**Background**

Food and environmental laboratories wash fat and other soluble matter out of solid samples by Soxhlet extraction, for hours at a time. They need a six-place Soxhlet extraction unit that one person can run in a fume hood, with nominal 250 ml flasks. It is a mid-priced product, and about 300 are needed a year.

**Goals**

- Wash each sample with 80 to 130 ml of solvent a cycle, at least four cycles an hour with hexane, acetone or ethanol.
- Set the heat of each place separately. A setting stays put, and "off" can be felt.
- Change a flask with both hands free while its upper glass stays at its place.
- Put condensers aside with their water connected. With all six put aside, the unit must not tip backward.
- Draw off clean solvent without taking the glass apart.

**Constraints**

- At most 850 mm wide and 450 mm deep, hoses included. Headroom is 1,100 mm above the bench, also while glass is lifted.
- At most 30 kg with glass.
- One 230 V socket, 10 A at most; IEC 61010-1.
- Surfaces that vapour can reach stay below 225 °C, where hexane ignites, even if one heat control fails.
- Cooling water: one feed and one drain, hose of 8 mm bore, 1 bar, at most 5 l/min in all.
- Existing glass and consumables: ground joints NS 29/32 at the flask and NS 45/40 at the condenser; thimbles 33 mm inside, 36 mm outside, 94 mm long.
- Solvent and extract touch nothing that the three solvents attack or leach.
- Each place bears 50 N pressed down on its glass, and 30 N on glass that is held raised, at all six places together.

The designer's answer:

## What the hood and the socket leave

Ten amps at 230 V is 2,300 W, so six places get 360 W each: 2,160 W, or 9.4 A. Ethanol sets the pace. A wash of 105 ml weighs 83 g and takes about 70 kJ to boil off, so four an hour need at least 78 W into the liquid. Acetone boils lowest, so it loads the condenser most.

## One row, with the rack behind

| Choice | Taken | Rejected, and why |
|---|---|---|
| Places | one row, pitch 121.5 mm | two rows of three: another 121.5 mm on a depth of about 390 breaks the 450 limit, and the rear glass is reached over hot front glass |
| Heat | six hotplates | one shared water bath: one temperature for all |
| Glass support | notched holders | screw clamps: one hand must hold the glass while the other slackens the clamp |
| Water | six condensers in parallel | in series: the sixth gets warm water |

Seats of 106 mm leave 15.5 mm between neighbours. The cover is the widest part, at 764 mm.

## Getting heat into a round flask

A ball touches a flat plate at a point. An aluminium seat drops 5 mm over each 90 mm plate and surrounds the bulb with a hollow of radius 43. The 85 mm flask lies on its floor, with a mean air gap near 0.2 mm over 82 cm². That passes 0.034 x 0.0082 / 0.0002 = 1.4 W/K. With the plate at 190 °C, ethanol gets about 157 W and hexane 169 W: a wash in some 7.5 and 2.5 minutes.

Each plate has a thermostat at 190 °C and a separate cut-out at 215 °C. An energy regulator sets each place's share of on-time. Its sprung pawl drops into a notch at off and rubs on the cam elsewhere, which holds the knob.

The plates stand on a slotted stainless deck, 17 mm above the cover, which keeps their heat off the wiring. Warmed by 80 K, the deck grows 354 x 17e-6 x 80 = 0.5 mm each way from its middle. The outer studs therefore slide in slots under wave washers. The housing has no vents, and grommets seal the plates' lead bushings against spills.

## A siphon that trips instead of trickling

The chamber's bore is 40 mm and the siphon's crest lies 83.5 mm above its floor: 105 ml a wash. The crest is 10.5 mm below the thimble's rim. The bulb holds 287 ml, so a charge of 200 ml never leaves the flask dry.

At a slow boil a wide siphon lets liquid run over its crest without filling. These solvents have a capillary length near 1.7 mm, so a 3 mm bore is bridged and fills. The tube is 6 x 1.5 mm, bent at 1.5 diameters. Vapour rises past the thimble through a separate bypass of 11 mm bore.

A tap on the chamber's floor draws off clean solvent. Its PTFE plug runs in a glass taper of 1 in 5 without grease, and a nut takes up wear. The O-ring under the nut lies outside the taper, but acetone would swell one of FKM if the taper wept. It is of FFKM, which costs more but withstands all three solvents.

## Both hands free for the flask

The holder's upper arm surrounds the chamber and its lower arm the stem. The user lifts the extractor 56 mm, twists it 25° and sets it down at 50 mm, with the bypass's knee in a grooved silicone pad. The drip tip then hangs 5 mm above the flask's rim, and the flask tips out. The arm's notch stops the twist at the stout 14 mm bypass, never at the thin siphon.

- **Pad's tab**, 9 x 2.5 mm: 30 N plus some 6 N of glass and solvent, at the pad's front edge, gives 36 x 32 / 9.4 = 123 MPa. The holder is S355.
- **Crossbars**, 28 x 4 mm: six such loads act at the glass's axis, 145 mm in front, and twist them with 216 x 145 = 31.3 N m, or 7.8 N m at each of four ends. Shear at a post's 5.5 mm hole is 3 x 7,800 / (22.5 x 4²) = 65 MPa.
- **Uprights**, 30 x 26 x 3 mm angle: 108 N x 147 mm over a modulus of about 500 mm³ at the slot gives 32 MPa.

A condenser goes into a ring on the rail, where a bulge carries it and the ground cone hangs free. Rubber pads under the uprights reach the bench behind the rings, so parked glass stands inside the footprint. A tray below catches drips.

## Sharing the water

Acetone brings about (190 - 56) x 1.4 = 188 W to a condenser. At 0.5 l/min the water warms by 5.4 K. In series that would add up to 32 K, so two pipes feed and drain all six in parallel, at 3 l/min in all. The coil has 941 mm of 6 mm tube, 177 cm², and needs 188 / (0.0177 x 38) = 280 W/m²K; whether it reaches that is to be tested with acetone. Hoses are clipped at the rail and crimped at the condenser, the end that gets tugged.

## Materials and processes at 300 a year

| Pieces | Material | Process | What it asks |
|---|---|---|---|
| Housing, cover, ends, uprights | steel DC01, 1.5 and 3 mm | laser, bend, powder | holes clear of bends |
| Holders, rail; crossbars | S355; S235 | laser, bend (bars flat), powder | relief beside the lanced tab |
| Deck | stainless 304, 1 mm | laser, bend | slots clear of the bend |
| Seats, holder posts | aluminium 6061 | turning | a hollow that a boring tool reaches |
| Dials | aluminium 5052 | laser, anodising, engraving | even webs |
| Water pipes and fittings | stainless 304 | sawing, drilling, turning, torch brazing | 0.1 mm on diameter for filler |
| Glass | borosilicate 3.3 | lampwork, annealing, ground tapers | even walls, grinding stock |
| Tap plug; handle | PTFE; acetal | turning | short overhang |
| Knobs; caps; barbs, rings, tap nuts | PA6; PBT-GF30; PP | injection moulding | draft, even walls |
| Rest pads | silicone | moulding | a slot for the tab |
| Tray | PP | vacuum forming | 8° draft |
| Deck spacers | stainless 304 | sawn tube, tumbled | square ends |
| Hose gaskets; tap washers | silicone; PP | die cutting | webs wider than the sheet is thick |

Hotplates, regulators, lamps, switch, inlet, fuse holder, terminal block, hoses, clips, ferrules, joint sleeves, thimbles, grommets, O-rings, knob clips, rubber pads, feet and fasteners are bought.

## Order of assembly

1. Clinch nuts and studs into the sheet metal; feet and ends onto the housing.
2. Inlet, fuse, terminal block, switch, regulators, dials, lamps and knobs.
3. Deck and plates onto the cover. Prop it 100 mm up, plug in the looped leads and screw it down.
4. Uprights, tightened with feet and pads on a flat bench; then crossbars with holders, rail with water pipes, and tray.
5. Seats, flasks, extractors, thimbles and condensers.
6. Hoses: each barb goes through its cap before the hose is crimped on, because the 10.4 mm ferrule can't pass the cap's 9 mm hole. Then caps, clips and a leak test at 3 bar.

## Check against the brief

| Target | Verdict |
|---|---|
| 80 to 130 ml a wash | missed above about 10 ml of sample: 105 ml empty, about 90 ml round the soaked thimble, less what the sample itself takes up; larger samples need a wider chamber and holder, still to be worked out |
| Four washes an hour | to be tested; worked at 7.5 min for ethanol, plus siphoning, with the plates at 190 °C; the lower setting takes longer |
| Own heat, setting stays, off felt | six regulators with detents; feel to be tested |
| Flask change, hands free | met with glass of nominal size: 3 mm clear as the flask's rim swings past the drip tip; what the glass's tolerances leave of that, and hose drag, to be tested |
| Condensers parked, no backward tip | met: ring axes lie 27 mm ahead of the pads' centres |
| Solvent drawn off | met, but the bottle is held by hand under the spout |
| 850 x 450 mm | 764 wide without the feed and drain hoses, which have 112 mm beyond their barbs to turn down in; depth about 390 in use. These hoses, and those of parked condensers, to be tested |
| Headroom 1,100 mm | met: 811 standing, 981 with a condenser lifted 170, 1,036 with extractor and condenser lifted out together |
| 30 kg | estimated 23 kg; to be weighed |
| 10 A | met with plates of nominal power: 9.4 A at 230 V; their maker must keep them less than 6% above it |
| Below 225 °C after one fault | not met yet; the cut-out leaves only 10 K, too little for its tolerance and overshoot: it and the thermostat must be set lower, by an amount to be measured, then tested, and washes slow down |
| Water at 1 bar, up to 5 l/min | 3 l/min planned; equal sharing to be tested |
| Joints and thimble | met: NS 29/32 and NS 45/40 drawn at 1 in 10; the 36 mm thimble passes the socket's 41 mm end into the 40 mm bore |
| Contact materials | met inside the glass while the tap's taper is tight: glass and PTFE, besides the thimble; not met at the tray, where parked condensers drip on PP, which hexane swells: it must be of stainless steel, say |
| 30 N raised, all six | the steel holds, with 123 MPa at the tab as the highest of the stresses above; the glass knee to be tested |
| 50 N pressed down | deck worked at about 100 MPa over its middle posts, where 304 yields near 157 MPa at 100 °C; the cover's 1.5 mm sheet under these posts is still to be worked out; glass to be tested |
| IEC 61010-1 | not met yet: vapour that seeps in can catch fire at switching contacts, and the overpressure against it is still to be worked out; the rest to be tested |
| Mid-priced | not costed |

Weak spots, which I accept only where no change is named:

- The housing is closed but not gas-tight, so the unit belongs in a fume hood. Vapour that seeps in could still catch fire at the contacts of the regulators, or of the thermostats in the plates above, so clean air from outside the hood must keep both at a slight overpressure, leaking out at the seams. Its source and flow, and whether it reaches the plates through their bushings, are to be worked out.
- The seats are exposed and hot enough to burn. They can't heat a flask otherwise, so IEC 61010-1 accepts a warning in place of a guard: each place has a hot-surface symbol on its dial, 16 mm wide and engraved through the dark anodising to the bright metal.
- The tap has no end stop.

The model below still lacks the overpressure, the lower temperature settings, the solvent-proof tray and the wider chamber. It can't be released before the first three are in. The wider chamber holds it up too, unless you confirm that your samples stay below 10 ml; I don't have your answer yet.

design.py (build123d, millimetres) builds the pieces and their assembly, and ends with product, the parts list, where each made piece names the folder of its shop programs. Its other words: bodies: what moves as one, the first standing still; joins: how the copies of a body hold; joints: a tree, each at 0 in the pose drawn; stops: copies that meet at the end of a range; followers: pushed along until they touch; springs: their two ends; cables: drawn only; order: each copy with the way it comes from, and how far; show: about six seconds of the product at work; slings: cloth or cord fast to two bodies; carries: the load of its use; yearly: how many are made in a year; spec: the ratings, loads, sizes and flows of such a product. Part 1 of 3:

FILE: design.py
"""Six-place Soxhlet extraction unit: 100 ml extractors on 250 ml flasks."""
from math import acos, atan2, cos, degrees, hypot, radians, sin, sqrt, tan

from build123d import *


PITCH, AXIS_Y = 121.5, 104
PLACES = [(i - 2.5) * PITCH for i in range(6)]

# Base
CASE_W, CASE_D, CASE_T, FOOT_H, KNEE_Z, BROW_Z, COVER_Z, SLOPE = 760, 171, 1.5, 8, 32, 87, 112, 26
BROW_Y = (BROW_Z - KNEE_Z) * tan(radians(SLOPE))
FLOOR_Z, CEILING_Z = FOOT_H + CASE_T, COVER_Z - CASE_T
PANEL = Pos(0, BROW_Y / 2, (KNEE_Z + BROW_Z) / 2) * Rot(90 - SLOPE, 0, 0)
SKIRT_H, COVER_PLAY, FLANGE_W, REAR_FLANGE_W = 9, 0.5, 20, 34
FEET = [(x, y) for x in (-347, 347) for y in (25, 148)]
CORNER_X, FLOOR_SCREW_Y, COVER_SCREW_Y = 369, (14, 150), (38, 157)
MAST_BOLT_X, MAST_BOLT_Z, MAST_BOLT_SLOT, KEY_HOLE = 358, (26, 84), (10, 7), 10
INLET = Pos(270, CASE_D, 55) * Rot(-90, 0, 0)
INLET_CUT, INLET_FLANGE, INLET_SCREWS = (32.5, 24.5), (53, 30, 3), [(-21, 0), (21, 0)]  # IEC C20
FUSE, FUSE_D, FUSE_FLAT, FUSE_L = INLET * Pos(-45, 0), 12, 5.3, 40
BLOCK, BLOCK_SIZE, BLOCK_EAR, BLOCK_SCREWS = Pos(140, 140, FLOOR_Z), (94, 40, 10), 3, [(-53, 0), (53, 0)]  # terminal block
SNAP_GRIP = CASE_T + 0.3  # snap-in parts catch behind the sheet and its two coats of powder
FLOOR_EARTHS, COVER_EARTH_AT, END_EARTH_Y = [(x, 130) for x in (255, 315, -315)], (243, 36), 95
# Service loops in the leads to plates and cover. Each point: how far past the lead's end along x, its y, and its way in x and y
SLACK_Z, POWER_SLACK, EARTH_SLACK, COVER_SLACK = 20, [(45, 95, 0, 1)], [(0, 60, 1, 0), (25, 90, 0, 1)], [(0, 30, 0, -1)]
DIAL_W, DIAL_H, DIAL_T, DIAL_X, LAMP_X, LAMP_D = 75, 49, 1, -13, -36, 10
TICKS, TICK_STEP, TICK_R, TICK_W, TICK_DEPTH = 11, 30, (17, 20.5), 0.4, 0.3
SIGN_W, SIGN_LINE, SIGN_Y = 16, 0.8, 8.5  # each dial warns of the hot seat, above its lamp
KNOB_D, KNOB_H, KNOB_DISC, KNOB_WALL, KNOB_Z = 31, 17, 6, 2, 2
KNOB_SEAT, KNOB_SPRING_T, KNOB_HUB_Z = 5, 0.3, 2.5
SPINDLE_D, SPINDLE_FLAT, SPINDLE_TOP, REGULATOR = 6, 4.6, 16, (44, 44, 26)
BUSH_D, BUSH_TOP, PEG_D, PEG_X = 10, 4, 3, 14  # a nut under the knob holds regulator and dial; a peg takes the torque
# In each regulator a sprung pawl sits in the notch of a greased cam at off, and rubs on its rim at all other settings
CAM_R, CAM_T, CAM_Z, CAM_FLANK, GUIDE_PLAY = 10, 4, -9, 20, 0.1
PAWL_D, PAWL_L, PAWL_LIFT, PAWL_ANGLE = 4, 5, 1, 45
PAWL_SEAT = CAM_R + PAWL_D / 2 - PAWL_LIFT
PAWL = Rot(0, 0, PAWL_ANGLE) * Pos(PAWL_SEAT, 0, CAM_Z) * Rot(0, 90, 0)
PAWL_SPRING = {"d": PAWL_D, "wire": 0.6, "coils": 9, "free": 13, "fitted": 10}
SWITCH, SWITCH_CUT, ROCKER_TILT = PANEL * Pos(354, 0, 0), (22, 44), 8
ROCKER = SWITCH * Rot(-ROCKER_TILT, 0, 0)  # switched on
ROCKER_PIN_D, ROCKER_PIN_L, ROCKER_FLOOR = 2, 18, -6  # the rocker turns on two pins, and its heels stop on the floor of its well
# In each pole of the switch a sprung plunger slides along a greased see-saw blade, and tips it as it passes the fulcrum
POLES, POLE_FLOOR, FULCRUM_Z, CONTACT_Y = (-4, 4), -20.5, -17, 9
BLADE_W, BLADE_L, BLADE_T, BLADE_TILT, EAR_GAP, EAR_H = 5.5, 20, 0.8, 10, 7.3, 5.5
BLADE = Pos(0, 0, FULCRUM_Z) * Rot(BLADE_TILT, 0, 0)
PLUNGER_D, PLUNGER_L, PLUNGER_LIFT, GUIDE_D, GUIDE_END = 3, 7, 1, 5, -13.5
PLUNGER_Z = (FULCRUM_Z * cos(radians(BLADE_TILT)) + BLADE_T + PLUNGER_D / 2) / cos(radians(ROCKER_TILT + BLADE_TILT))
PLUNGER_SPRING = {"d": PLUNGER_D, "wire": 0.4, "coils": 9, "free": 10.5, "fitted": 8}
DECK_L, DECK_W, DECK_H, DECK_T, DECK_Z = 728, 116, 13, 1, 130
DECK_SLOT, DECK_SLOT_PITCH = (29, 3), (PITCH / 3, 36)
DECK_POSTS = [(x, AXIS_Y + y) for x in (-354, 0, 354) for y in (-50, 50)]
DECK_GROWTH, DECK_SPRING = 0.5, 0.7  # the outer studs slide in slots, under wave washers, as the deck warms
SPACER_D, SPACER_WALL, PILLAR_H, POST_H = 5, 0.8, 6, DECK_Z - DECK_T - COVER_Z
PILLARS = [(40 * cos(radians(a)), 40 * sin(radians(a))) for a in (30, 150, 270)]
PLATE_D, PLATE_H, PLATE_Z, STALK_D, STALK_L = 90, 8, DECK_Z + PILLAR_H, 18, 36
DECK_HOLE, GROMMET_HOLE, GROMMET_D, GROMMET_SQUEEZE = 30, 24, 30, 0.4  # a grommet seals each plate's lead bushing in the cover
SEAT_D, SEAT_H, SEAT_BAND, SEAT_TAPER, SEAT_RECESS, SEAT_PLAY = 106, 39, 6, 1, 5, 0.5
SEAT_Z = PLATE_Z + PLATE_H - SEAT_RECESS

# Rack
MAST_X, MAST_Y, MAST_H, MAST_W, MAST_SIDE, MAST_T, MAST_FOOT_Z, GUSSET_Z = 376, 251, 738, 30, 26, 3, 100, 200
MAST_PAD, MAST_PAD_X = (12, 4), 358  # a pad under each upright takes the rack's overhang
SLOT_X, SLOT_W, MAST_SLOTS = 360, 6.6, ((170, 270), (284, 498), (512, 726))
RACK_L, BAR_H, BAR_T, BAR_Z = 740, 28, 4, (332, 402)
HOLDER_W, HOLDER_T, HOLDER_Z, HOLDER_H, HOLDER_BACK, HOLDER_FRONT = 70, 2.5, 295, 168, 64, -31
HOLDER_HOLES, HOLDER_MOUTH, HOLDER_SLOTS = (46, 48), 22, ((304, 344), (366, 446))
NOTCH_BYPASS, NOTCH_SIPHON, NOTCH_REST = 10.5, 20, 28  # a twist is stopped at the stout bypass, never at the siphon
# For a flask change the extractor is lifted, twisted and set down with the bypass's knee in a grooved pad
REST_LIFT, REST_OVER, REST_TWIST, REST_SLOPE, REST_GROOVE = 50, 6, 25, 30, 2.5
REST_X, REST_Y, REST_Z, REST_PAD, REST_WALL = -18, 38, 351.5, (17, 14), 2
TAB_W, TAB_RELIEF, TAB_END = 9, 4, REST_Y - REST_PAD[1] / 2 + REST_WALL
KNEE_PAD, KNEE_PAD_Y = (20, 4), 35  # takes the knee when the extractor is let down with no flask under it
ARM_D, ARM_L, ARM_TAP, ARM_TOMMY = 12, MAST_Y - BAR_T - AXIS_Y - HOLDER_BACK, 12, 4
RAIL_T, RAIL_Z, SHELF_Z, RAIL_FRONT, RAIL_ARM, RAIL_TAB, RAIL_BOLT_Z = 2, 590, 668, 174, 25, 11, 629
RINGS, RING_Y, RING_HOLE = [(i - 2.5) * 120 for i in range(6)], 212, 51
RING_D, RING_FLANGE, RING_DROP, RING_BEAD = 60, 3.5, 11, 0.4
RING_PLAY, RING_MOUTH, RING_FUNNEL, RING_SLIT = 0.3, 53, 2, 4  # slit, so that it snaps in by hand
TRAY_L, TRAY_W, TRAY_H, TRAY_T, TRAY_RIM, TRAY_DRAFT = RACK_L, 72, 19, 1.6, 3, 8
TRAY = Pos(0, MAST_Y - RAIL_T - 2 - TRAY_W / 2, RAIL_Z + RAIL_T)

# Cooling water
PIPE_Z, NIPPLE_X = (615, 640), -6
PIPE_D, PIPE_WALL, PIPE_L, PIPE_OFF, BRAZE_GAP, PLUG_IN, PLUG_HEAD = 20, 1.5, 660, 13, 0.1, 6, 2
NIPPLE_D, NIPPLE_COLLAR, NIPPLE_BORE, NIPPLE_CROSS, NIPPLE_TAP = 9, 11, 4.2, 4, 6
HOSE_D, HOSE_BORE, BARB_CREST, BARB_TOOTH, BARB_TEETH = 10, 6, 7.6, 6, 3  # barbs for a hose of 6 bore
FEED_BORE, FEED_CREST, FEED_WAY = 8, 9.6, 6  # the two inlets take laboratory hose of 8 bore
CLIP_W, CLIP_T, CLIP_SQUEEZE, CLIP_Z = 5, 1, 0.2, 2  # a clip holds each hose on its nipple, behind the second tooth
FERRULE_T, FERRULE_NECK, FERRULE_SQUEEZE = 0.3, 2, 0.1  # the end that is tugged is crimped: over two teeth, and on the barb's shank
BARB_L = BARB_TOOTH * BARB_TEETH
HOSE_LOOPS = ([(2, 278, 722), (-8, 368, 690)], [(-14, 270, 748), (-36, 368, 715)])  # supply, return, long enough to park; all six hang alike
NIPPLE_L = PIPE_OFF + PIPE_D / 2 + 2 + BARB_L
GL_D, GL_PITCH, GL_LENGTH, GL_RIM = 14, 2.5, 11, 36  # GL14 neck and cap
CAP_D, CAP_H, CAP_TOP, CAP_HOLE, CAP_RIBS = 19, 15.5, 2, 9, 18
GASKET_D, GASKET_BORE, GASKET_T, GASKET_SET, OLIVE_FLANGE, OLIVE_L, OLIVE_R = 12, 6, 2, 1.6, 2, 34, CAP_HOLE / 2 - 0.2

# Glass. Ground joints taper 1 in 10: radius at the wide end, at the small end, length.
NS29, NS45 = (14.6, 13, 32), (22.5, 20.5, 40)  # NS 29/32, NS 45/40
BULB_R, BULB_WALL, BULB_Z, NECK_R, FLASK_TOP = 42.5, 1.6, 190, 16.5, 96
EXTRACTOR_Z = BULB_Z + FLASK_TOP
GLASS_WALL, STEM_R, CHAMBER_R, CHAMBER_FLOOR, EXTRACTOR_TOP, DRIP_TIP = 2, 13, 22, 72.5, 266, 45
BYPASS_D, BYPASS_WALL, BYPASS_R, BYPASS_Y, BYPASS_Z, BYPASS_STUB = 14, 1.5, 21, 46, (25, 190), (17, 24)  # behind the chamber, its reach
TUBE_D, TUBE_WALL, TUBE_R = 6, 1, 9  # siphon and coil
SIPHON_WALL = 1.5  # the siphon has a narrow bore, so that solvent fills it at the crest and doesn't trickle over
SIPHON_Y, SIPHON_CREST, SIPHON_IN, SIPHON_OUT, SIPHON_STUB, RETURN_END = 31, 156, CHAMBER_FLOOR + 2.5, 48, (22, 17), -38
SIPHON_SPLAY, SIPHON_REACH = degrees(atan2(TUBE_R, SIPHON_Y)), hypot(TUBE_R, SIPHON_Y)
TAP_LEAN, TAP_R, TAP_HALF, TAP_TAPER, TAP_BORE, TAP_STUB, TAP_FEED = 14, 5, 13, 0.1, 3, 11, 36
TAP = Pos(0, -47.5, 68) * Rot(TAP_LEAN, 0, 0)  # a gloved finger passes between the open handle and the chamber
SPOUT_D, SPOUT_WALL, SPOUT_R = 7, 1.5, 10.5  # bent at 1.5 diameters
HANDLE_Z, HANDLE_L, HANDLE_D, HANDLE_TIP, PLUG_END = 21, 44, 6, 4, 26
TAP_WASHER, TAP_RING, TAP_RING_SET, NUT_D, NUT_H = (13, 6.2, 2), (6, 2), 1.6, 14, 9  # washer and O-ring
STUD_FLAT, WASHER_PLAY = 2.2, 0.1  # a flat turns the washer with the plug, so that the nut stays set
THIMBLE_D, THIMBLE_H, SLEEVE_T = 36, 94, 0.1
CONDENSER_Z = EXTRACTOR_Z + EXTRACTOR_TOP + 20 * SLEEVE_T
JACKET_R, JACKET_WALL, JACKET_H, VENT_R, VENT_TOP, PORT_Z = 20, 1.6, 226, 5, 257, (160, 186)
COIL_R, COIL_PITCH, COIL_TURNS, COIL_Z, COIL_TAIL, LOOP_DROP, LOOP_LEAN = 11, 9, 13.5, 29.5, 0.25, 28, 20
PORT_END, DOME_Z = 18, 203  # the coil's tails are sealed into the jacket's wall; then the dome is fused on
LIP_R, LIP_L, BULGE = 12.5, 7, 2.5  # the cone ends in a drip lip over the thimble; the bulge above it rests on the parking ring

UP = (Align.CENTER, Align.CENTER, Align.MIN)
DOWN = (Align.CENTER, Align.CENTER, Align.MAX)


def rounded(points):
    """Turns each corner (u, v, radius) into a line and an arc (u, v, u on the way, v on the way)."""
    out = []
    for i, p in enumerate(points):
        if len(p) != 3:
            out.append(p)
            continue
        at = Vector(p[:2])
        a, b = ((Vector(points[k % len(points)][:2]) - at).normalized() for k in (i - 1, i + 1))
        half = acos(a.dot(b)) / 2
        start, end, mid = at + a * (p[2] / tan(half)), at + b * (p[2] / tan(half)), at + (a + b).normalized() * (p[2] / sin(half) - p[2])
        out += [(start.X, start.Y), (end.X, end.Y, mid.X, mid.Y)]
    return out


def outline(points, plane=Plane.XZ):
    """The face inside a closed row of points, corners and arcs."""
    points = rounded(points)
    edges = [Edge.make_three_point_arc(a[:2], b[2:], b[:2]) if len(b) == 4 else Edge.make_line(a[:2], b)
             for a, b in zip(points, points[1:] + points[:1]) if hypot(a[0] - b[0], a[1] - b[1]) > 1e-6]
    return plane * Face(Wire(edges))


def turned(profile, mode=Mode.ADD):
    """Revolves a profile of (r, z), closed along the axis."""
    return revolve(outline([(0, profile[0][1]), *profile, (0, profile[-1][1])]), Axis.Z, mode=mode)


def strip(points, t, plane):
    """The section of a sheet that lies left of the points, bent with an inner radius of t."""
    ways = [(Vector(b) - Vector(a)).normalized() for a, b in zip(points, points[1:])]
    near, far = [], []
    for p, a, b in zip(points, ways[:1] + ways, ways + ways[-1:]):
        q = Vector(p) + Vector(0, 0, t).cross(a + b) / (1 + a.dot(b))
        radii = ((), ()) if a == b else ((2 * t,), (t,)) if a.cross(b).Z > 0 else ((t,), (2 * t,))
        near.append((*p, *radii[0]))
        far.append((q.X, q.Y, *radii[1]))
    return outline(near + far[::-1], plane)


def pan(length, width, height, t):
    """A sheet with its top at z = 0 and four edges folded down; the long edges cover the corners."""
    with BuildPart() as part:
        for plane, half, run in ((Plane.YZ, width / 2, length / 2), (Plane.XZ, length / 2, width / 2)):
            extrude(strip([(half, -height), (half, 0), (-half, 0), (-half, -height)], t, plane), run - 2 * t, both=True)
        with Locations((0, 0, -2 * t)), GridLocations(0, width - t, 1, 2):
            Box(length, t, height - 2 * t, align=DOWN)
    return part.part


def bent(d, wall, start, heading, toward, moves):
    """A tube along feeds, turns about itself and bends (angle, radius)."""
    at, way, side, edges = Vector(start), Vector(heading), Vector(toward), []
    for word, size, *radius in moves:
        if word == "TURN":
            side = side.rotate(Axis((0, 0, 0), way), size)
            continue
        if word == "FEED":
            edges.append(Edge.make_line(at, at + way * size))
        else:
            axis = Axis((0, 0, 0), way.cross(side))
            edges.append(Edge.make_circle(*radius, Plane(at + side * radius[0], -side, axis.direction), 0, size))
            side = side.rotate(axis, size)
        at, way = edges[-1] @ 1, edges[-1] % 1
    return hollow(Wire(edges), d, d - 2 * wall)


def hollow(path, d, bore):
    with BuildPart() as part:
        with BuildSketch(Plane(path @ 0, z_dir=path % 0)):
            Circle(d / 2)
            Circle(bore / 2, mode=Mode.SUBTRACT)
        sweep(path=path)
    return part.part


def ring(d, bore, height):
    with BuildPart() as part:
        Cylinder(d / 2, height, align=UP)
        Hole(bore / 2)
    return part.part


def barb(z, bore=HOSE_BORE, crest=BARB_CREST):
    """Hose teeth from z upward."""
    teeth = [(r, z + i * BARB_TOOTH + h) for i in range(BARB_TEETH) for r, h in ((bore / 2, 0.5), (crest / 2, 1.4), (crest / 2, 1.8))]
    return [(bore / 2, z), *teeth, (bore / 2 - 0.1, z + BARB_L)]


def flatted(r, flat):
    """A circle with a flat toward +y."""
    half = sqrt(r ** 2 - flat ** 2)
    return outline([(half, flat), (-half, flat), (half, flat, 0, -r)], Plane.XY)


def cut(depth):
    """Cuts the last sketch both ways."""
    extrude(amount=depth, both=True, mode=Mode.SUBTRACT)


def holes(d, places):
    with Locations(*places):
        Circle(d / 2)


# ---- Base

def make_housing():
    """It has no vents, which keeps spills out; but it isn't gas-tight, so solvent vapour can still seep in."""
    top = CEILING_Z - CASE_T + sqrt(CASE_T ** 2 - (CASE_T - COVER_PLAY) ** 2)  # the cover's bends bear on both walls
    with BuildPart() as part:
        extrude(strip([(BROW_Y, top), (BROW_Y, BROW_Z), (0, KNEE_Z), (0, FOOT_H), (CASE_D, FOOT_H), (CASE_D, top)], CASE_T, Plane.YZ), CASE_W / 2, both=True)
        with BuildSketch(Plane(PANEL)):
            holes(BUSH_D + 0.4, [(x, 0) for x in PLACES])
            holes(PEG_D + 0.4, [(x + PEG_X, 0) for x in PLACES])
            holes(LAMP_D + 0.3, [(x + LAMP_X, 0) for x in PLACES])
            with Locations((SWITCH.position.X, 0)):
                Rectangle(SWITCH_CUT[0] + 0.3, SWITCH_CUT[1] + 0.3)
        cut(2 * CASE_T)
        with BuildSketch(Plane.XY.offset(FOOT_H)):
            holes(5.4, FEET)
            holes(5, [(s * CORNER_X, y) for s in (-1, 1) for y in FLOOR_SCREW_Y])
            holes(4, FLOOR_EARTHS)
            holes(4.5, [(BLOCK.position.X + x, BLOCK.position.Y) for x, _ in BLOCK_SCREWS])
        cut(2 * CASE_T)
        with BuildSketch(Plane.XZ.offset(-CASE_D)):
            holes(7, [(s * MAST_BOLT_X, z) for s in (-1, 1) for z in MAST_BOLT_Z])
            with Locations((INLET.position.X, INLET.position.Z)):
                Rectangle(INLET_CUT[0] + 0.3, INLET_CUT[1] + 0.3)
                holes(3.4, INLET_SCREWS)
            add(Pos(FUSE.position.X, FUSE.position.Z) * flatted(FUSE_D / 2 + 0.2, FUSE_FLAT + 0.2))
        cut(2 * CASE_T)
    return part.part


def make_right_end():
    x, bend, back, play = CASE_W / 2, 2 * CASE_T, CASE_D - CASE_T, CASE_T + COVER_PLAY
    low, high, drop = FLOOR_Z + bend, CEILING_Z - bend, play * tan(radians(SLOPE / 2))
    with BuildPart() as part:
        extrude(outline([(bend, low), (back - bend, low), (back - bend, high), (BROW_Y + play, high), (BROW_Y + play, BROW_Z - drop),
                         (play, KNEE_Z - drop), (play, low + bend)], Plane.YZ.offset(x)), CASE_T, dir=(-1, 0, 0))
        rear = Plane.XZ.offset(bend - back)
        extrude(strip([(x - FLANGE_W, FLOOR_Z), (x, FLOOR_Z), (x, low)], CASE_T, rear), back - 2 * bend, dir=(0, -1, 0))
        extrude(strip([(x, high), (x, CEILING_Z), (x - FLANGE_W, CEILING_Z)], CASE_T, rear), back - bend - BROW_Y - play, dir=(0, -1, 0))
        extrude(strip([(x, back - bend), (x, back), (x - REAR_FLANGE_W, back)], CASE_T, Plane.XY.offset(low)), high - low, dir=(0, 0, 1))
        for z, ys in ((FLOOR_Z, FLOOR_SCREW_Y), (CEILING_Z, COVER_SCREW_Y)):
            with BuildSketch(Plane.XY.offset(z)):
                holes(5.4, [(CORNER_X, y) for y in ys])
            cut(bend)
        with BuildSketch(Plane.XY.offset(FLOOR_Z)):
            holes(4, [(CORNER_X, END_EARTH_Y)])
        cut(bend)
        with BuildSketch(Plane.XZ.offset(-back)):
            holes(8.7, [(MAST_BOLT_X, z) for z in MAST_BOLT_Z])
        cut(bend)
    return part.part


def make_left_end():
    return mirror(make_right_end(), Plane.YZ)


def make_cover():
    lap = 2 * (CASE_T + COVER_PLAY)
    with BuildPart() as part:
        add(Pos(0, (BROW_Y + CASE_D) / 2) * pan(CASE_W + lap, CASE_D - BROW_Y + lap, SKIRT_H, CASE_T))
        with BuildSketch():
            holes(5, [(s * CORNER_X, y) for s in (-1, 1) for y in COVER_SCREW_Y])
            holes(3.4, [at for at in DECK_POSTS if not at[0]])
            with Locations(*[at for at in DECK_POSTS if at[0]]):
                SlotOverall(3.4 + 2 * DECK_GROWTH, 3.4)
            holes(4, [COVER_EARTH_AT])
            holes(GROMMET_HOLE, [(x, AXIS_Y) for x in PLACES])
        cut(CASE_T)
    return part.part


def make_deck():
    with BuildPart() as part:
        add(pan(DECK_L, DECK_W, DECK_H, DECK_T))
        for plane, pitch, count in ((Plane.XZ, DECK_SLOT_PITCH[0], 18), (Plane.YZ, DECK_SLOT_PITCH[1], 3)):
            with BuildSketch(plane), Locations((0, -DECK_H / 2 - DECK_T)), GridLocations(pitch, 0, count, 1):
                SlotOverall(*DECK_SLOT)
            cut(DECK_L)
        with BuildSketch():
            holes(3, [(x, y - AXIS_Y) for x, y in DECK_POSTS])
            holes(3.4, [(x + u, v) for x in PLACES for u, v in PILLARS])
            holes(DECK_HOLE, [(x, 0) for x in PLACES])
        cut(DECK_T)
    return part.part


def make_deck_post():
    return ring(SPACER_D, SPACER_D - 2 * SPACER_WALL, POST_H)


def make_pillar():
    return ring(SPACER_D, SPACER_D - 2 * SPACER_WALL, PILLAR_H)


# A closed bowl: a flask of 83 to 86 lies on its floor, with little air between them.
HOLLOW_R, HOLLOW_Z = BULB_R + SEAT_PLAY, BULB_Z - SEAT_Z + SEAT_PLAY


def on_hollow(r):
    return r, HOLLOW_Z - sqrt(HOLLOW_R ** 2 - r ** 2)


SEAT_MOUTH = sqrt(HOLLOW_R ** 2 - (HOLLOW_Z - SEAT_H) ** 2)
SEAT_OUTER = [(SEAT_D / 2 - 0.5, 0), (SEAT_D / 2, 0.5), (SEAT_D / 2, SEAT_BAND), (SEAT_D / 2 - SEAT_TAPER, SEAT_H, 2.5)]
SEAT_HOLLOW = [(SEAT_MOUTH + 0.8, SEAT_H), on_hollow(SEAT_MOUTH - 0.2), (*on_hollow(0), *on_hollow(SEAT_MOUTH / 2))]
SEAT_UNDER = [(PLATE_D / 2 + 0.8, 0), (PLATE_D / 2 + 0.3, 0.5), (PLATE_D / 2 + 0.3, SEAT_RECESS), (0, SEAT_RECESS)]


def make_seat():
    with BuildPart() as part:
        revolve(outline(SEAT_OUTER + SEAT_HOLLOW + SEAT_UNDER[::-1]), Axis.Z)
    return part.part


def make_dial():
    with BuildPart() as part:
        with BuildSketch():
            with Locations((DIAL_X, 0)):
                RectangleRounded(DIAL_W, DIAL_H, 1)
        extrude(amount=DIAL_T)
        with BuildSketch():
            holes(BUSH_D + 0.3, [(0, 0)])
            holes(LAMP_D + 1, [(LAMP_X, 0)])
        cut(DIAL_T)
        with BuildSketch(Plane.XY.offset(DIAL_T)), PolarLocations(sum(TICK_R) / 2, TICKS, 90, -TICKS * TICK_STEP):
            Rectangle(TICK_R[1] - TICK_R[0], TICK_W)
        cut(TICK_DEPTH)
        with BuildSketch(Plane(Pos(LAMP_X, SIGN_Y, DIAL_T))):  # hot surface: three waves over a bar, in a triangle
            for inset, mode in ((0, Mode.ADD), (SIGN_LINE, Mode.SUBTRACT)):
                half = SIGN_W / 2 - inset * sqrt(3)
                Polygon((-half, inset), (half, inset), (0, inset + half * sqrt(3)), align=None, mode=mode)
            with Locations((0, 2.6)):
                Rectangle(7, 0.6)
            for x in (-1.6, 0, 1.6):
                add(strip([(x - 0.15, 3.6), (x + 0.55, 4.9), (x - 0.15, 6.2), (x + 0.55, 7.5)], TICK_W, Plane.XY))
        cut(TICK_DEPTH)
    return part.part


def spindle_section(more):
    """The flatted 6 mm spindle, larger all round by more."""
    return flatted(SPINDLE_D / 2 + more, SPINDLE_FLAT - SPINDLE_D / 2 + more)


def make_knob():
    r, ceiling, bore = KNOB_D / 2, KNOB_DISC - KNOB_WALL, SPINDLE_D / 2 + KNOB_SPRING_T
    with BuildPart() as part:
        with BuildSketch(Plane.XY.offset(ceiling)):
            Polygon((-5.5, -13.5), (5.5, -13.5), (5.5, 7), (2.8, 14.6), (-2.8, 14.6), (-5.5, 7), align=None)
        extrude(amount=KNOB_H, taper=2)
        fillet(part.edges().filter_by(lambda e: e.length > KNOB_H and abs((e % 0).Z) > 0.9), 2)
        with BuildSketch(Plane.YZ), Locations((0, KNOB_H - 50)):
            Circle(50)
        extrude(amount=r, both=True, mode=Mode.INTERSECT)
        fillet(part.faces().sort_by(Axis.Z)[-1].edges(), 0.8)
        turned([(r, 0), (r - 0.2, KNOB_DISC, 1), (0, KNOB_DISC)])
        turned([(r - KNOB_WALL + 0.3, 0), (r - KNOB_WALL + 0.2, ceiling), (5.1, ceiling), (5, KNOB_HUB_Z)], Mode.SUBTRACT)
        with BuildSketch(Plane.XY.offset(ceiling)), GridLocations(0, 16.5, 1, 2):
            Rectangle(5.5, 6)
        extrude(amount=KNOB_H - ceiling - 3.5, taper=1.5, mode=Mode.SUBTRACT)
        extrude(spindle_section(KNOB_SPRING_T), SPINDLE_TOP - KNOB_Z, mode=Mode.SUBTRACT)
        Cone(bore + 0.25, bore + 0.05, SPINDLE_TOP - KNOB_Z - KNOB_SEAT, align=UP, mode=Mode.SUBTRACT)
    return part.part


# ---- Rack

def make_right_upright():
    back, inner, low, bend = MAST_Y + MAST_T, MAST_X - MAST_W, MAST_PAD[1], 2 * MAST_T
    with BuildPart() as part:
        extrude(strip([(inner, CASE_D), (MAST_X, CASE_D), (MAST_X, back), (inner, back)], MAST_T, Plane.XY.offset(low)), MAST_H - low, dir=(0, 0, 1))
        with Locations((MAST_X, back, low)):
            Box(2 * MAST_W, 2 * bend, 2 * bend, mode=Mode.SUBTRACT)
        extrude(strip([(back - MAST_SIDE, low), (back, low), (back, low + bend)], MAST_T, Plane.YZ.offset(inner)), MAST_W - bend, dir=(1, 0, 0))
        with BuildSketch(Plane.YZ):
            Polygon((0, MAST_FOOT_Z), (CASE_D + 2 * MAST_T, MAST_FOOT_Z), (back - MAST_SIDE, GUSSET_Z), (back - MAST_SIDE, MAST_H), (0, MAST_H), align=None)
        cut(MAST_X)
        with BuildSketch(Plane.XZ.offset(-MAST_Y)):
            for low, high in MAST_SLOTS:
                with Locations((SLOT_X, (low + high) / 2)):
                    SlotOverall(high - low, SLOT_W, rotation=90)
            holes(KEY_HOLE, [(MAST_BOLT_X, z) for z in MAST_BOLT_Z])
        cut(MAST_T)
        with BuildSketch(Plane.XZ.offset(-CASE_D)), Locations(*[(MAST_BOLT_X, z) for z in MAST_BOLT_Z]):
            SlotOverall(*MAST_BOLT_SLOT, rotation=90)
        cut(MAST_T)
    return part.part


def make_left_upright():
    return mirror(make_right_upright(), Plane.YZ)


def make_crossbar():
    with BuildPart() as part:
        with BuildSketch():
            RectangleRounded(RACK_L, BAR_H, 2)
        extrude(amount=BAR_T)
        with BuildSketch():
            holes(6.6, [(-SLOT_X, 0), (SLOT_X, 0)])
            holes(5.5, [(x, 0) for x in PLACES])
        cut(BAR_T)
    return part.part


ARM_PROFILE = [(ARM_D / 2 - 0.5, 0), (ARM_D / 2, 0.5), (ARM_D / 2, ARM_L - 0.5), (ARM_D / 2 - 0.5, ARM_L)]


def blind_thread(d, pitch, depth):
    """A tapped hole from z = 0 upward, with the drill's run-on and point."""
    core, end = (d - pitch) / 2, depth + 3 * pitch
    turned([(d / 2, 0), (d / 2, depth), (core, depth), (core, end), (0, end + core / tan(radians(59)))], Mode.SUBTRACT)


def make_holder_post():
    with BuildPart() as part:
        turned(ARM_PROFILE)
        blind_thread(5, 0.8, ARM_TAP)
        split(bisect_by=Plane.XY.offset(ARM_L / 2), keep=Keep.BOTTOM)
        mirror(about=Plane.XY.offset(ARM_L / 2))
        with BuildSketch(Plane.YZ):
            holes(ARM_TOMMY, [(0, ARM_L / 2)])
        cut(ARM_D)
    return part.part


def make_holder():
    w, front, back, tab = HOLDER_W / 2, HOLDER_FRONT, HOLDER_BACK, REST_Z - HOLDER_Z
    root = tab - 3 * HOLDER_T
    with BuildPart() as part:
        extrude(strip([(front, 0), (back, 0), (back, HOLDER_H), (front, HOLDER_H)], HOLDER_T, Plane.YZ), w, both=True)
        with BuildSketch():
            Polygon((w - 13, front), (w, front), (w, front + 13), align=None)
            mirror(about=Plane.YZ)
        cut(HOLDER_H)
        with BuildSketch():
            Circle(HOLDER_HOLES[0] / 2)
        cut(HOLDER_T)
        with BuildSketch(Plane.XY.offset(HOLDER_H)):
            Circle(HOLDER_HOLES[1] / 2)
            Rectangle(HOLDER_MOUTH, -front, align=(Align.CENTER, Align.MAX))
            add(outline([(NOTCH_SIPHON, 0), (NOTCH_SIPHON, SIPHON_Y + 7, 4), (NOTCH_BYPASS, SIPHON_Y + 11, 3), (NOTCH_BYPASS, back), (-NOTCH_BYPASS, back),
                         (-NOTCH_BYPASS, BYPASS_Y + 10, 2), (-NOTCH_REST, BYPASS_Y + 4, 6), (-NOTCH_REST, 15, 4), (0, 0)], Plane.XY))
        cut(3 * HOLDER_T)
        with BuildSketch(Plane.XZ.offset(-back)):
            for low, high in HOLDER_SLOTS:
                with Locations((0, (low + high) / 2 - HOLDER_Z)):
                    SlotOverall(high - low, 5.5, rotation=90)
            with Locations((REST_X, root)):
                Rectangle(TAB_W + 2 * TAB_RELIEF, back - TAB_END + 2 * TAB_RELIEF, align=(Align.CENTER, Align.MIN))
        cut(HOLDER_T)
        extrude(strip([(back, root), (back, tab), (TAB_END, tab)], HOLDER_T, Plane.YZ.offset(REST_X)), TAB_W / 2, both=True)
    return part.part


# Where the knee of the parked extractor bears, seen from the pad; y runs along the glass.
KNEE = (Pos(-REST_X, -REST_Y, EXTRACTOR_Z + REST_LIFT - REST_Z) * Rot(0, 0, REST_TWIST) * Pos(0, BYPASS_Y - BYPASS_R, BYPASS_Z[0] + BYPASS_R)
        * Rot(REST_SLOPE, 0, 0) * Pos(0, 0, -BYPASS_R - BYPASS_D / 2))
REST_SLOT = Pos(0, TAB_END - REST_Y, -HOLDER_T / 2) * Box(TAB_W - 0.2, 40, HOLDER_T - 0.2, align=(Align.CENTER, Align.MIN, Align.CENTER))


def make_rest_pad():
    groove = BYPASS_D / 2 + 1
    with BuildPart() as part:
        with BuildSketch(Plane.XY.offset(-HOLDER_T - REST_WALL)):
            RectangleRounded(*REST_PAD, 3)
        extrude(amount=30)
        split(bisect_by=Plane(KNEE).offset(REST_GROOVE), keep=Keep.BOTTOM)
        with Locations(KNEE * Pos(0, 0, groove)):
            Cylinder(groove, 40, rotation=(90, 0, 0), mode=Mode.SUBTRACT)
        add(REST_SLOT, mode=Mode.SUBTRACT)
    return part.part


def make_rail():
    x, tab = RACK_L / 2, RAIL_Z + RAIL_TAB
    with BuildPart() as part:
        extrude(strip([(RAIL_FRONT, tab), (RAIL_FRONT, RAIL_Z), (MAST_Y, RAIL_Z), (MAST_Y, SHELF_Z), (RAIL_FRONT, SHELF_Z)], RAIL_T, Plane.YZ), x, both=True)
        with Locations((0, 0, RAIL_Z)):
            Box(RACK_L - 2 * RAIL_ARM, 2 * MAST_Y, 2 * (RAIL_TAB + 1), mode=Mode.SUBTRACT)
        chamfer(part.edges().filter_by(Axis.Y).filter_by_position(Axis.Z, tab - 0.1, tab + 0.1), 3)
        fillet(part.edges().filter_by(Axis.Z).group_by(Axis.Z)[-1].group_by(Axis.Y)[0], 6)
        with BuildSketch(Plane.XY.offset(SHELF_Z)):
            holes(RING_HOLE, [(x, RING_Y) for x in RINGS])
        cut(RAIL_T)
        with BuildSketch(Plane.XZ.offset(-MAST_Y)):
            holes(6.6, [(-SLOT_X, RAIL_BOLT_Z), (SLOT_X, RAIL_BOLT_Z)])
            holes(4, [(x + NIPPLE_X, z) for x in PLACES for z in PIPE_Z])
        cut(RAIL_T)
    return part.part


# The NS 45/40 cone hangs free in the bore, so it can't wedge.
RING_BORE = [(NS45[0] + RING_PLAY - (RING_DROP + RING_FLANGE - RING_FUNNEL) / 20, -RING_DROP), (NS45[0] + RING_PLAY, RING_FLANGE - RING_FUNNEL), (RING_MOUTH / 2, RING_FLANGE)]


def make_parking_ring():
    r, bead, under = RING_HOLE / 2 - 0.25, RING_HOLE / 2 + RING_BEAD, -RAIL_T - 0.4
    with BuildPart() as part:
        turned([RING_BORE[0], (r - 1, 0.3 - RING_DROP), (bead, under - 1), (bead, under), (r, under + 0.05), (r, 0), (RING_D / 2, 0.2),
                (RING_D / 2, RING_FLANGE - 0.5, 0.8), RING_BORE[-1]])
        turned(RING_BORE, Mode.SUBTRACT)
        with BuildSketch():
            Polygon((-RING_SLIT / 2 + 0.5, 0), (RING_SLIT / 2 - 0.5, 0), (RING_SLIT / 2 + 0.8, RING_D), (-RING_SLIT / 2 - 0.8, RING_D), align=None)
        cut(RING_DROP)
    return part.part


def tray_body(inset):
    """The tray's hollow, or with no inset its outside, up to the rim."""
    flare = (TRAY_H - inset) * tan(radians(TRAY_DRAFT))
    with BuildPart() as part:
        with BuildSketch(Plane.XY.offset(TRAY_H)):
            RectangleRounded(TRAY_L - 2 * (TRAY_RIM + inset), TRAY_W - 2 * (TRAY_RIM + inset), 9 - inset)
        with BuildSketch(Plane.XY.offset(inset)):
            RectangleRounded(TRAY_L - 2 * (TRAY_RIM + inset + flare), TRAY_W - 2 * (TRAY_RIM + inset + flare), 9 - inset - flare)
        loft()
        fillet(part.edges().group_by(Axis.Z)[0], 4 - inset)
    return part.part


def make_drip_tray():
    with BuildPart() as part:
        add(tray_body(0))
        with BuildSketch(Plane.XY.offset(TRAY_H)):
            RectangleRounded(TRAY_L, TRAY_W, 0.8)
        extrude(amount=-TRAY_T)
        add(tray_body(TRAY_T), mode=Mode.SUBTRACT)
        fillet(part.faces().sort_by(Axis.Z)[-1].inner_wires()[0].edges(), 2)
    return part.part


# ---- Cooling water

def make_water_pipe():
    with BuildPart() as part:
        with BuildSketch(Plane.YZ):
            Circle(PIPE_D / 2)
            Circle(PIPE_D / 2 - PIPE_WALL, mode=Mode.SUBTRACT)
        extrude(amount=PIPE_L / 2, both=True)
        with BuildSketch(Plane.XZ):
            holes(NIPPLE_D + BRAZE_GAP, [(x, 0) for x in PLACES])
        cut(PIPE_D)
    return part.part


COLLAR_Z, SPIGOT_R = PIPE_OFF + PIPE_D / 2, PIPE_D / 2 - PIPE_WALL - BRAZE_GAP / 2
NIPPLE_PROFILE = [(NIPPLE_D / 2 - 0.4, 0), (NIPPLE_D / 2, 0.4), (NIPPLE_D / 2, COLLAR_Z), (NIPPLE_COLLAR / 2, COLLAR_Z),
                  (NIPPLE_COLLAR / 2, NIPPLE_L - BARB_L), *barb(NIPPLE_L - BARB_L)]
PIPE_PLUG_PROFILE = [(SPIGOT_R - 0.5, -PLUG_IN), (SPIGOT_R, 0.5 - PLUG_IN), (SPIGOT_R, 0), (PIPE_D / 2, 0), (PIPE_D / 2, PLUG_HEAD)]
PIPE_INLET_PROFILE = PIPE_PLUG_PROFILE + barb(PLUG_HEAD, FEED_BORE, FEED_CREST)


def make_nipple():
    """Passes through the pipe: its blind end takes the screw in the rail, its cross hole the water."""
    with BuildPart() as part:
        turned(NIPPLE_PROFILE)
        blind_thread(3, 0.5, NIPPLE_TAP)
        turned([(0, PIPE_OFF - NIPPLE_BORE / 2 / tan(radians(59))), (NIPPLE_BORE / 2, PIPE_OFF), (NIPPLE_BORE / 2, NIPPLE_L)], Mode.SUBTRACT)
        with BuildSketch(Plane.YZ):
            holes(NIPPLE_CROSS, [(0, PIPE_OFF)])
        cut(NIPPLE_D)
    return part.part


def make_pipe_plug():
    with BuildPart() as part:
        turned(PIPE_PLUG_PROFILE)
    return part.part


def make_pipe_inlet():
    with BuildPart() as part:
        turned(PIPE_INLET_PROFILE)
        Hole(FEED_WAY / 2)
    return part.part


def flutes(d, height, count):
    with PolarLocations(d / 2 + 0.3, count):
        Cone(0.8, 0.8 + height * tan(radians(1)), height, align=UP, mode=Mode.SUBTRACT)


CAP_ROOM = [(GL_D / 2, 0), (GL_D / 2, CAP_H - CAP_TOP), (CAP_HOLE / 2, CAP_H - CAP_TOP), (CAP_HOLE / 2, CAP_H)]


def make_cap():
    with BuildPart() as part:
        turned([(CAP_D / 2, 0), (CAP_D / 2 - 0.25, CAP_H, 1), (CAP_HOLE / 2, CAP_H)])
        turned(CAP_ROOM, Mode.SUBTRACT)
        with Locations((0, 0, 2)):
            flutes(CAP_D, CAP_H - 2, CAP_RIBS)
    return part.part


OLIVE_BORE = [(NIPPLE_BORE / 2 + 0.1, 0), (NIPPLE_BORE / 2 - 0.2, OLIVE_L)]


def make_hose_barb():
    with BuildPart() as part:
        turned([(GASKET_D / 2, 0), (GASKET_D / 2, OLIVE_FLANGE), (OLIVE_R, OLIVE_FLANGE), (OLIVE_R, OLIVE_L - BARB_L), *barb(OLIVE_L - BARB_L)])
        turned(OLIVE_BORE, Mode.SUBTRACT)
    return part.part


def make_gasket():
    return ring(GASKET_D, GASKET_BORE, GASKET_T)


def make_hose(level):
    start, end = Vector(0, AXIS_Y + GL_RIM + GASKET_SET + OLIVE_L, CONDENSER_Z + PORT_Z[level]), Vector(NIPPLE_X, MAST_Y + NIPPLE_L, PIPE_Z[level])
    on = Vector(0, BARB_L - 0.5, 0)
    with BuildLine() as path:
        Line(start - on, start)
        Spline(start, *HOSE_LOOPS[level], end, tangents=((0, 1, 0), (0, -1, 0)), tangent_scalars=(1, 2.2))
        Line(end, end - on)
    return hollow(path.wire(), HOSE_D, HOSE_BORE)


# ---- Glass

def bulb(r, neck, blend):
    """A ball about the origin that runs into a neck."""
    rise = sqrt((r + blend) ** 2 - (neck + blend) ** 2)
    a = atan2(rise, neck + blend)
    return [(0, -r), (r * cos(a), r * sin(a), r, 0), (neck, rise, neck + blend - blend * cos(a / 2), rise - blend * sin(a / 2))]


def socket(joint, top):
    """Outside of a socket with its beaded lip."""
    wide, small, length = joint
    return [(small + GLASS_WALL, top - length), (wide + GLASS_WALL + 0.3, top - 5), (wide + 3.6, top - 3.5, 1.5), (wide + 3.6, top, 1.5), (wide + 1, top)]


def taper(joint, top, stock=0):
    """A ground face, from its small end up."""
    return [(joint[1] + stock, top - joint[2]), (joint[0] + stock, top)]


def flask_glass(stock=0):
    outer = bulb(BULB_R, NECK_R, 12) + [(NECK_R, FLASK_TOP - 39, 8)] + socket(NS29, FLASK_TOP)
    room = bulb(BULB_R - BULB_WALL, NECK_R - BULB_WALL, 12 + BULB_WALL) + [(NECK_R - BULB_WALL, FLASK_TOP - 40, 6)] + taper(NS29, FLASK_TOP, -stock)
    return outer, [room], []


def side_tube(at, along, d, wall, start, end, inside=False):
    return {"at": at, "along": along, "outer": [(d / 2, start), (d / 2, end)], "inner": [(d / 2 - wall, start), (d / 2 - wall, end)], "inside": inside}


def splayed(side, r=1, z=0):
    """A point in the upright plane of the siphon's rising (-1) or falling (1) leg."""
    return side * r * sin(radians(SIPHON_SPLAY)), r * cos(radians(SIPHON_SPLAY)), z


def extractor_glass(stock=0):
    w, floor, tip = GLASS_WALL, CHAMBER_FLOOR, NS29[1] - 2
    outer = [(tip, -DRIP_TIP), (tip, -NS29[2] - 3, 3), *taper(NS29, 0, stock), (STEM_R, 4, 4), (STEM_R, floor - 4.5, 3), (CHAMBER_R, floor + 2.5, 12),
             (CHAMBER_R, EXTRACTOR_TOP - NS45[2] - 4), *socket(NS45, EXTRACTOR_TOP)]
    stem = [(tip - 1.6, -DRIP_TIP), (tip - 1.6, -NS29[2] - 2, 4), (STEM_R - w, -NS29[2] + 2, 4), (NS29[0] - w - 0.3, -2, 4), (STEM_R - w, 3, 4), (STEM_R - w, floor - w, 3), (0, floor - w)]
    chamber = [(0, floor), (15.5, floor, 2), (CHAMBER_R - w, floor + 3.5, 10), (CHAMBER_R - w, EXTRACTOR_TOP - NS45[2] - 4), *taper(NS45, EXTRACTOR_TOP, -stock)]
    arms = [side_tube((0, 0, BYPASS_Z[0]), (0, 1, 0), BYPASS_D, BYPASS_WALL, 6, BYPASS_STUB[0]),
            side_tube((0, 0, BYPASS_Z[1]), (0, 1, 0), BYPASS_D, BYPASS_WALL, 16, BYPASS_STUB[1]),
            side_tube((0, 0, SIPHON_IN), splayed(-1), TUBE_D, SIPHON_WALL, 14, SIPHON_STUB[0]),
            side_tube((0, 0, SIPHON_OUT), splayed(1), TUBE_D, SIPHON_WALL, TUBE_R + 1, SIPHON_STUB[1], inside=True),
            side_tube(tuple(TAP.position), tuple(-TAP.y_axis.direction), SPOUT_D, SPOUT_WALL, -TAP_FEED, -TAP_STUB)]
    return outer, [stem, chamber], arms


def plug_r(z):
    """The tap tapers 1 in 5."""
    return TAP_R + TAP_TAPER * z


def barrel_glass(stock=0):
    h = TAP_HALF
    outer = [(plug_r(-h) + 1, -h), (7, -h, 1), (7, 2.5 - h, 1), (plug_r(4 - h) + 2.2, 4 - h, 2), (plug_r(h - 5) + 2.2, h - 5, 2), (9.5, h - 3, 1), (9.5, h, 1), (plug_r(h) + 1, h)]
    return outer, [[(plug_r(z) - stock, z) for z in (-h, h)]], [side_tube((0, 0, 0), (0, s, 0), SPOUT_D, SPOUT_WALL, 2, TAP_STUB) for s in (-1, 1)]


def condenser_glass(stock=0):
    r, w, end, thread = JACKET_R, GLASS_WALL, -NS45[2], GL_RIM - GL_LENGTH
    outer = [(LIP_R, end - LIP_L), (LIP_R, end - LIP_L + 2.5, 2), *taper(NS45, 0, stock), (NS45[0], 1, 2), (NS45[0] + BULGE, 4, 3), (r, 10, 10), (r, DOME_Z)]
    room = [(LIP_R - w, end - LIP_L), (LIP_R - w, end - LIP_L + 3.7, 4), (NS45[1] - w, end + 1.2, 2), (NS45[0] - w, 1.5, 3),
            (NS45[0] + BULGE - 2.8, 4, 2), (r - JACKET_WALL, 9, 11), (r - JACKET_WALL, DOME_Z)]
    bore = TUBE_D / 2 - TUBE_WALL
    neck = {"outer": [(5, PORT_END), (5, thread - 2), (GL_D / 2, thread), (GL_D / 2, GL_RIM)],
            "inner": [(bore, PORT_END), (bore, r - 1), (3.2, r + 1), (3.2, thread - 1.5), (4.5, thread + 1), (4.5, GL_RIM)]}
    return outer, [room], [{"at": (0, 0, z), "along": (0, 1, 0), **neck, "inside": True} for z in PORT_Z]


def dome_glass():
    r, w = JACKET_R, JACKET_WALL
    outer = [(r, DOME_Z), (r, JACKET_H - 4, 15), (VENT_R, JACKET_H + 1, 3), (VENT_R, VENT_TOP)]
    return outer, [[(r - w, DOME_Z), (r - w, JACKET_H - 5.2, 15 - w), (VENT_R - w, JACKET_H - 0.2, 3 + w), (VENT_R - w, VENT_TOP)]], []


def glassware(outer, rooms, arms):
    """A round body with side tubes sealed to it."""
    def arm(a, face):
        return Plane(a["at"], z_dir=a["along"]) * Solid.revolve(outline([(0, a[face][0][1]), *a[face], (0, a[face][-1][1])]), 360, Axis.Z)

    with BuildPart() as part:
        turned(outer)
        for a in arms:
            add(arm(a, "outer"))
        for room in rooms:
            turned(room, Mode.SUBTRACT)
        for a in arms:
            if a["inside"]:
                add(arm(a, "outer"))
            add(arm(a, "inner"), mode=Mode.SUBTRACT)
    return part.part


def make_flask():
    return glassware(*flask_glass())


def make_extractor():
    return glassware(*extractor_glass())


def make_tap_barrel():
    return glassware(*barrel_glass())


def make_condenser():
    return glassware(*condenser_glass())


def make_condenser_dome():
    return glassware(*dome_glass())


BYPASS = (BYPASS_D, BYPASS_WALL, (0, BYPASS_STUB[0], BYPASS_Z[0]), (0, 1, 0), (0, 0, 1),
          [("FEED", BYPASS_Y - BYPASS_R - BYPASS_STUB[0]), ("BEND", 90, BYPASS_R), ("FEED", BYPASS_Z[1] - BYPASS_Z[0] - 2 * BYPASS_R),
           ("BEND", 90, BYPASS_R), ("FEED", BYPASS_Y - BYPASS_R - BYPASS_STUB[1])])
SIPHON = (TUBE_D, SIPHON_WALL, splayed(-1, SIPHON_STUB[0], SIPHON_IN), splayed(-1), (0, 0, 1),
          [("FEED", SIPHON_REACH - TUBE_R - SIPHON_STUB[0]), ("BEND", 90, TUBE_R), ("FEED", SIPHON_CREST - SIPHON_IN - 2 * TUBE_R),
           ("TURN", 90 - SIPHON_SPLAY), ("BEND", 180, TUBE_R), ("FEED", SIPHON_CREST - SIPHON_OUT - 2 * TUBE_R),
           ("TURN", SIPHON_SPLAY - 90), ("BEND", 90, TUBE_R), ("FEED", SIPHON_REACH - TUBE_R - SIPHON_STUB[1])])
RETURN_TUBE = (TUBE_D, SIPHON_WALL, (0, 0, RETURN_END), (0, 0, 1), splayed(1), [("FEED", SIPHON_OUT - TUBE_R - RETURN_END), ("BEND", 90, TUBE_R), ("FEED", 1)])
SPOUT = (SPOUT_D, SPOUT_WALL, (0, -TAP_STUB, 0), (0, -1, 0), (0, 0, -1), [("FEED", 1), ("BEND", 90 - TAP_LEAN, SPOUT_R), ("FEED", 9)])


def cornered(*points):
    """Feeds, turns and bends that take the thin tube round the corners."""
    runs = [Vector(b) - Vector(a) for a, b in zip(points, points[1:])]
    angles, axes = [a.get_angle(b) for a, b in zip(runs, runs[1:])], [a.cross(b) for a, b in zip(runs, runs[1:])]
    setback = [TUBE_R * tan(radians(angle / 2)) for angle in angles] + [0]
    moves = [("FEED", runs[0].length - setback[0])]
    for i, angle in enumerate(angles):
        if moves[-1][1] < 0.001:  # two corners of one arc
            moves[-2:] = [("BEND", moves[-2][1] + angle, TUBE_R)]
        else:
            turn = axes[i - 1].get_signed_angle(axes[i], runs[i]) if i else 0
            moves += [("TURN", turn)] * (abs(turn) > 0.001) + [("BEND", angle, TUBE_R)]
        moves.append(("FEED", runs[i + 1].length - setback[i] - setback[i + 1]))
    return TUBE_D, TUBE_WALL, points[0], tuple(runs[0].normalized()), tuple(axes[0].cross(runs[0]).normalized()), moves

# Water goes down the central leg, round the loop, up the coil and out by the riser. The loop is the drip point, over the thimble; it is as wide as the least bend radius asks
COIL_H, COIL_FOOT, LOOP_Z = COIL_PITCH * COIL_TURNS, Pos(COIL_R, 0, COIL_Z), COIL_Z - LOOP_DROP
LOOP_FAR, LOOP_NEAR = (TUBE_R * tan(radians(45 + s * LOOP_LEAN / 2)) for s in (1, -1))
LEAD_R = LOOP_NEAR + LOOP_DROP * tan(radians(LOOP_LEAN))
LEAD = sqrt(LEAD_R ** 2 - COIL_R ** 2)
COIL = (TUBE_D, TUBE_WALL, (0, -COIL_TAIL, 0), (0, 1, 0), (-1, 0, 0), [("FEED", COIL_TAIL), ("BEND", 360 * COIL_TURNS, COIL_R, COIL_PITCH), ("FEED", COIL_TAIL)])
LOOP = [Vector(0, 0, LOOP_Z + LOOP_FAR / tan(radians(LOOP_LEAN))), *[Vector(u * COIL_R / LEAD_R, -u * LEAD / LEAD_R, LOOP_Z) for u in (-LOOP_FAR, LOOP_NEAR)]]
LEG_END = (LOOP[0] + LOOP[1]) / 2
COIL_LEG = cornered((0, PORT_END, PORT_Z[0]), (0, 0, PORT_Z[0]), LOOP[0], LEG_END)
COIL_LOOP = cornered(LEG_END, *LOOP[1:], (COIL_R, -LEAD, COIL_Z), (COIL_R, -COIL_TAIL, COIL_Z))
COIL_RISER = cornered((0, PORT_END, PORT_Z[1]), (0, -3, PORT_Z[1]), (-COIL_R, -LEAD, COIL_Z + COIL_H), (-COIL_R, -COIL_TAIL, COIL_Z + COIL_H))


def make_bypass():
    return bent(*BYPASS)


def make_siphon():
    return bent(*SIPHON)


def make_return_tube():
    return bent(*RETURN_TUBE)


def make_spout():
    return bent(*SPOUT)


def make_coil():
    with BuildPart() as part:
        with BuildSketch(Plane.XZ):
            Circle(TUBE_D / 2)
            Circle(TUBE_D / 2 - TUBE_WALL, mode=Mode.SUBTRACT)
        sweep(path=Edge.make_helix(COIL_PITCH, COIL_H, COIL_R, (-COIL_R, 0, 0)), is_frenet=True)
        for end in part.faces().filter_by(GeomType.PLANE):
            extrude(end, COIL_TAIL)
    return part.part


def make_coil_leg():
    return bent(*COIL_LEG)


def make_coil_loop():
    return bent(*COIL_LOOP)


def make_coil_riser():
    return bent(*COIL_RISER)


HUB_R, CONE_END = plug_r(TAP_HALF + 1), 1.5 - TAP_HALF  # the plug can be drawn 1.5 further in as it wears
PLUG_PROFILE = [(2.4, -PLUG_END), (3, 0.6 - PLUG_END), (3, CONE_END), (plug_r(CONE_END), CONE_END), (HUB_R, TAP_HALF + 1), (HUB_R, PLUG_END + 0.5), (HUB_R - 0.5, PLUG_END + 1)]
RING_Z = -TAP_HALF - TAP_WASHER[2] - TAP_RING_SET / 2
NUT_Z = RING_Z - TAP_RING_SET / 2


def make_tap_plug():
    with BuildPart() as part:
        turned(PLUG_PROFILE)
        with BuildSketch(Plane.YZ):
            holes(TAP_BORE, [(0, 0)])
            holes(HANDLE_D - 0.1, [(0, HANDLE_Z)])
        cut(2 * HUB_R)
        with Locations((0, STUD_FLAT + HUB_R, CONE_END)):
            Box(2 * HUB_R, 2 * HUB_R, PLUG_END, align=DOWN, mode=Mode.SUBTRACT)
    return part.part


HANDLE_PROFILE = [(0, -HANDLE_L / 2), (HANDLE_TIP / 2, -HANDLE_L / 2, 0.8), (HANDLE_D / 2, -7), (HANDLE_D / 2, 7), (HANDLE_TIP / 2, HANDLE_L / 2, 0.8), (0, HANDLE_L / 2)]


def make_tap_handle():
    with BuildPart() as part:
        turned(HANDLE_PROFILE)
    return part.part


WASHER_HOLE = [(x * TAP_WASHER[1] / 2, *rest) for x, *rest in
               ((1, -STUD_FLAT - WASHER_PLAY), (1, TAP_WASHER[1] / 2, 3), (-1, TAP_WASHER[1] / 2, 3), (-1, -STUD_FLAT - WASHER_PLAY))]


def make_tap_washer():
    with BuildPart() as part:
        Cylinder(TAP_WASHER[0] / 2, TAP_WASHER[2], align=UP)
        extrude(outline(WASHER_HOLE, Plane.XY), TAP_WASHER[2], both=True, mode=Mode.SUBTRACT)
    return part.part
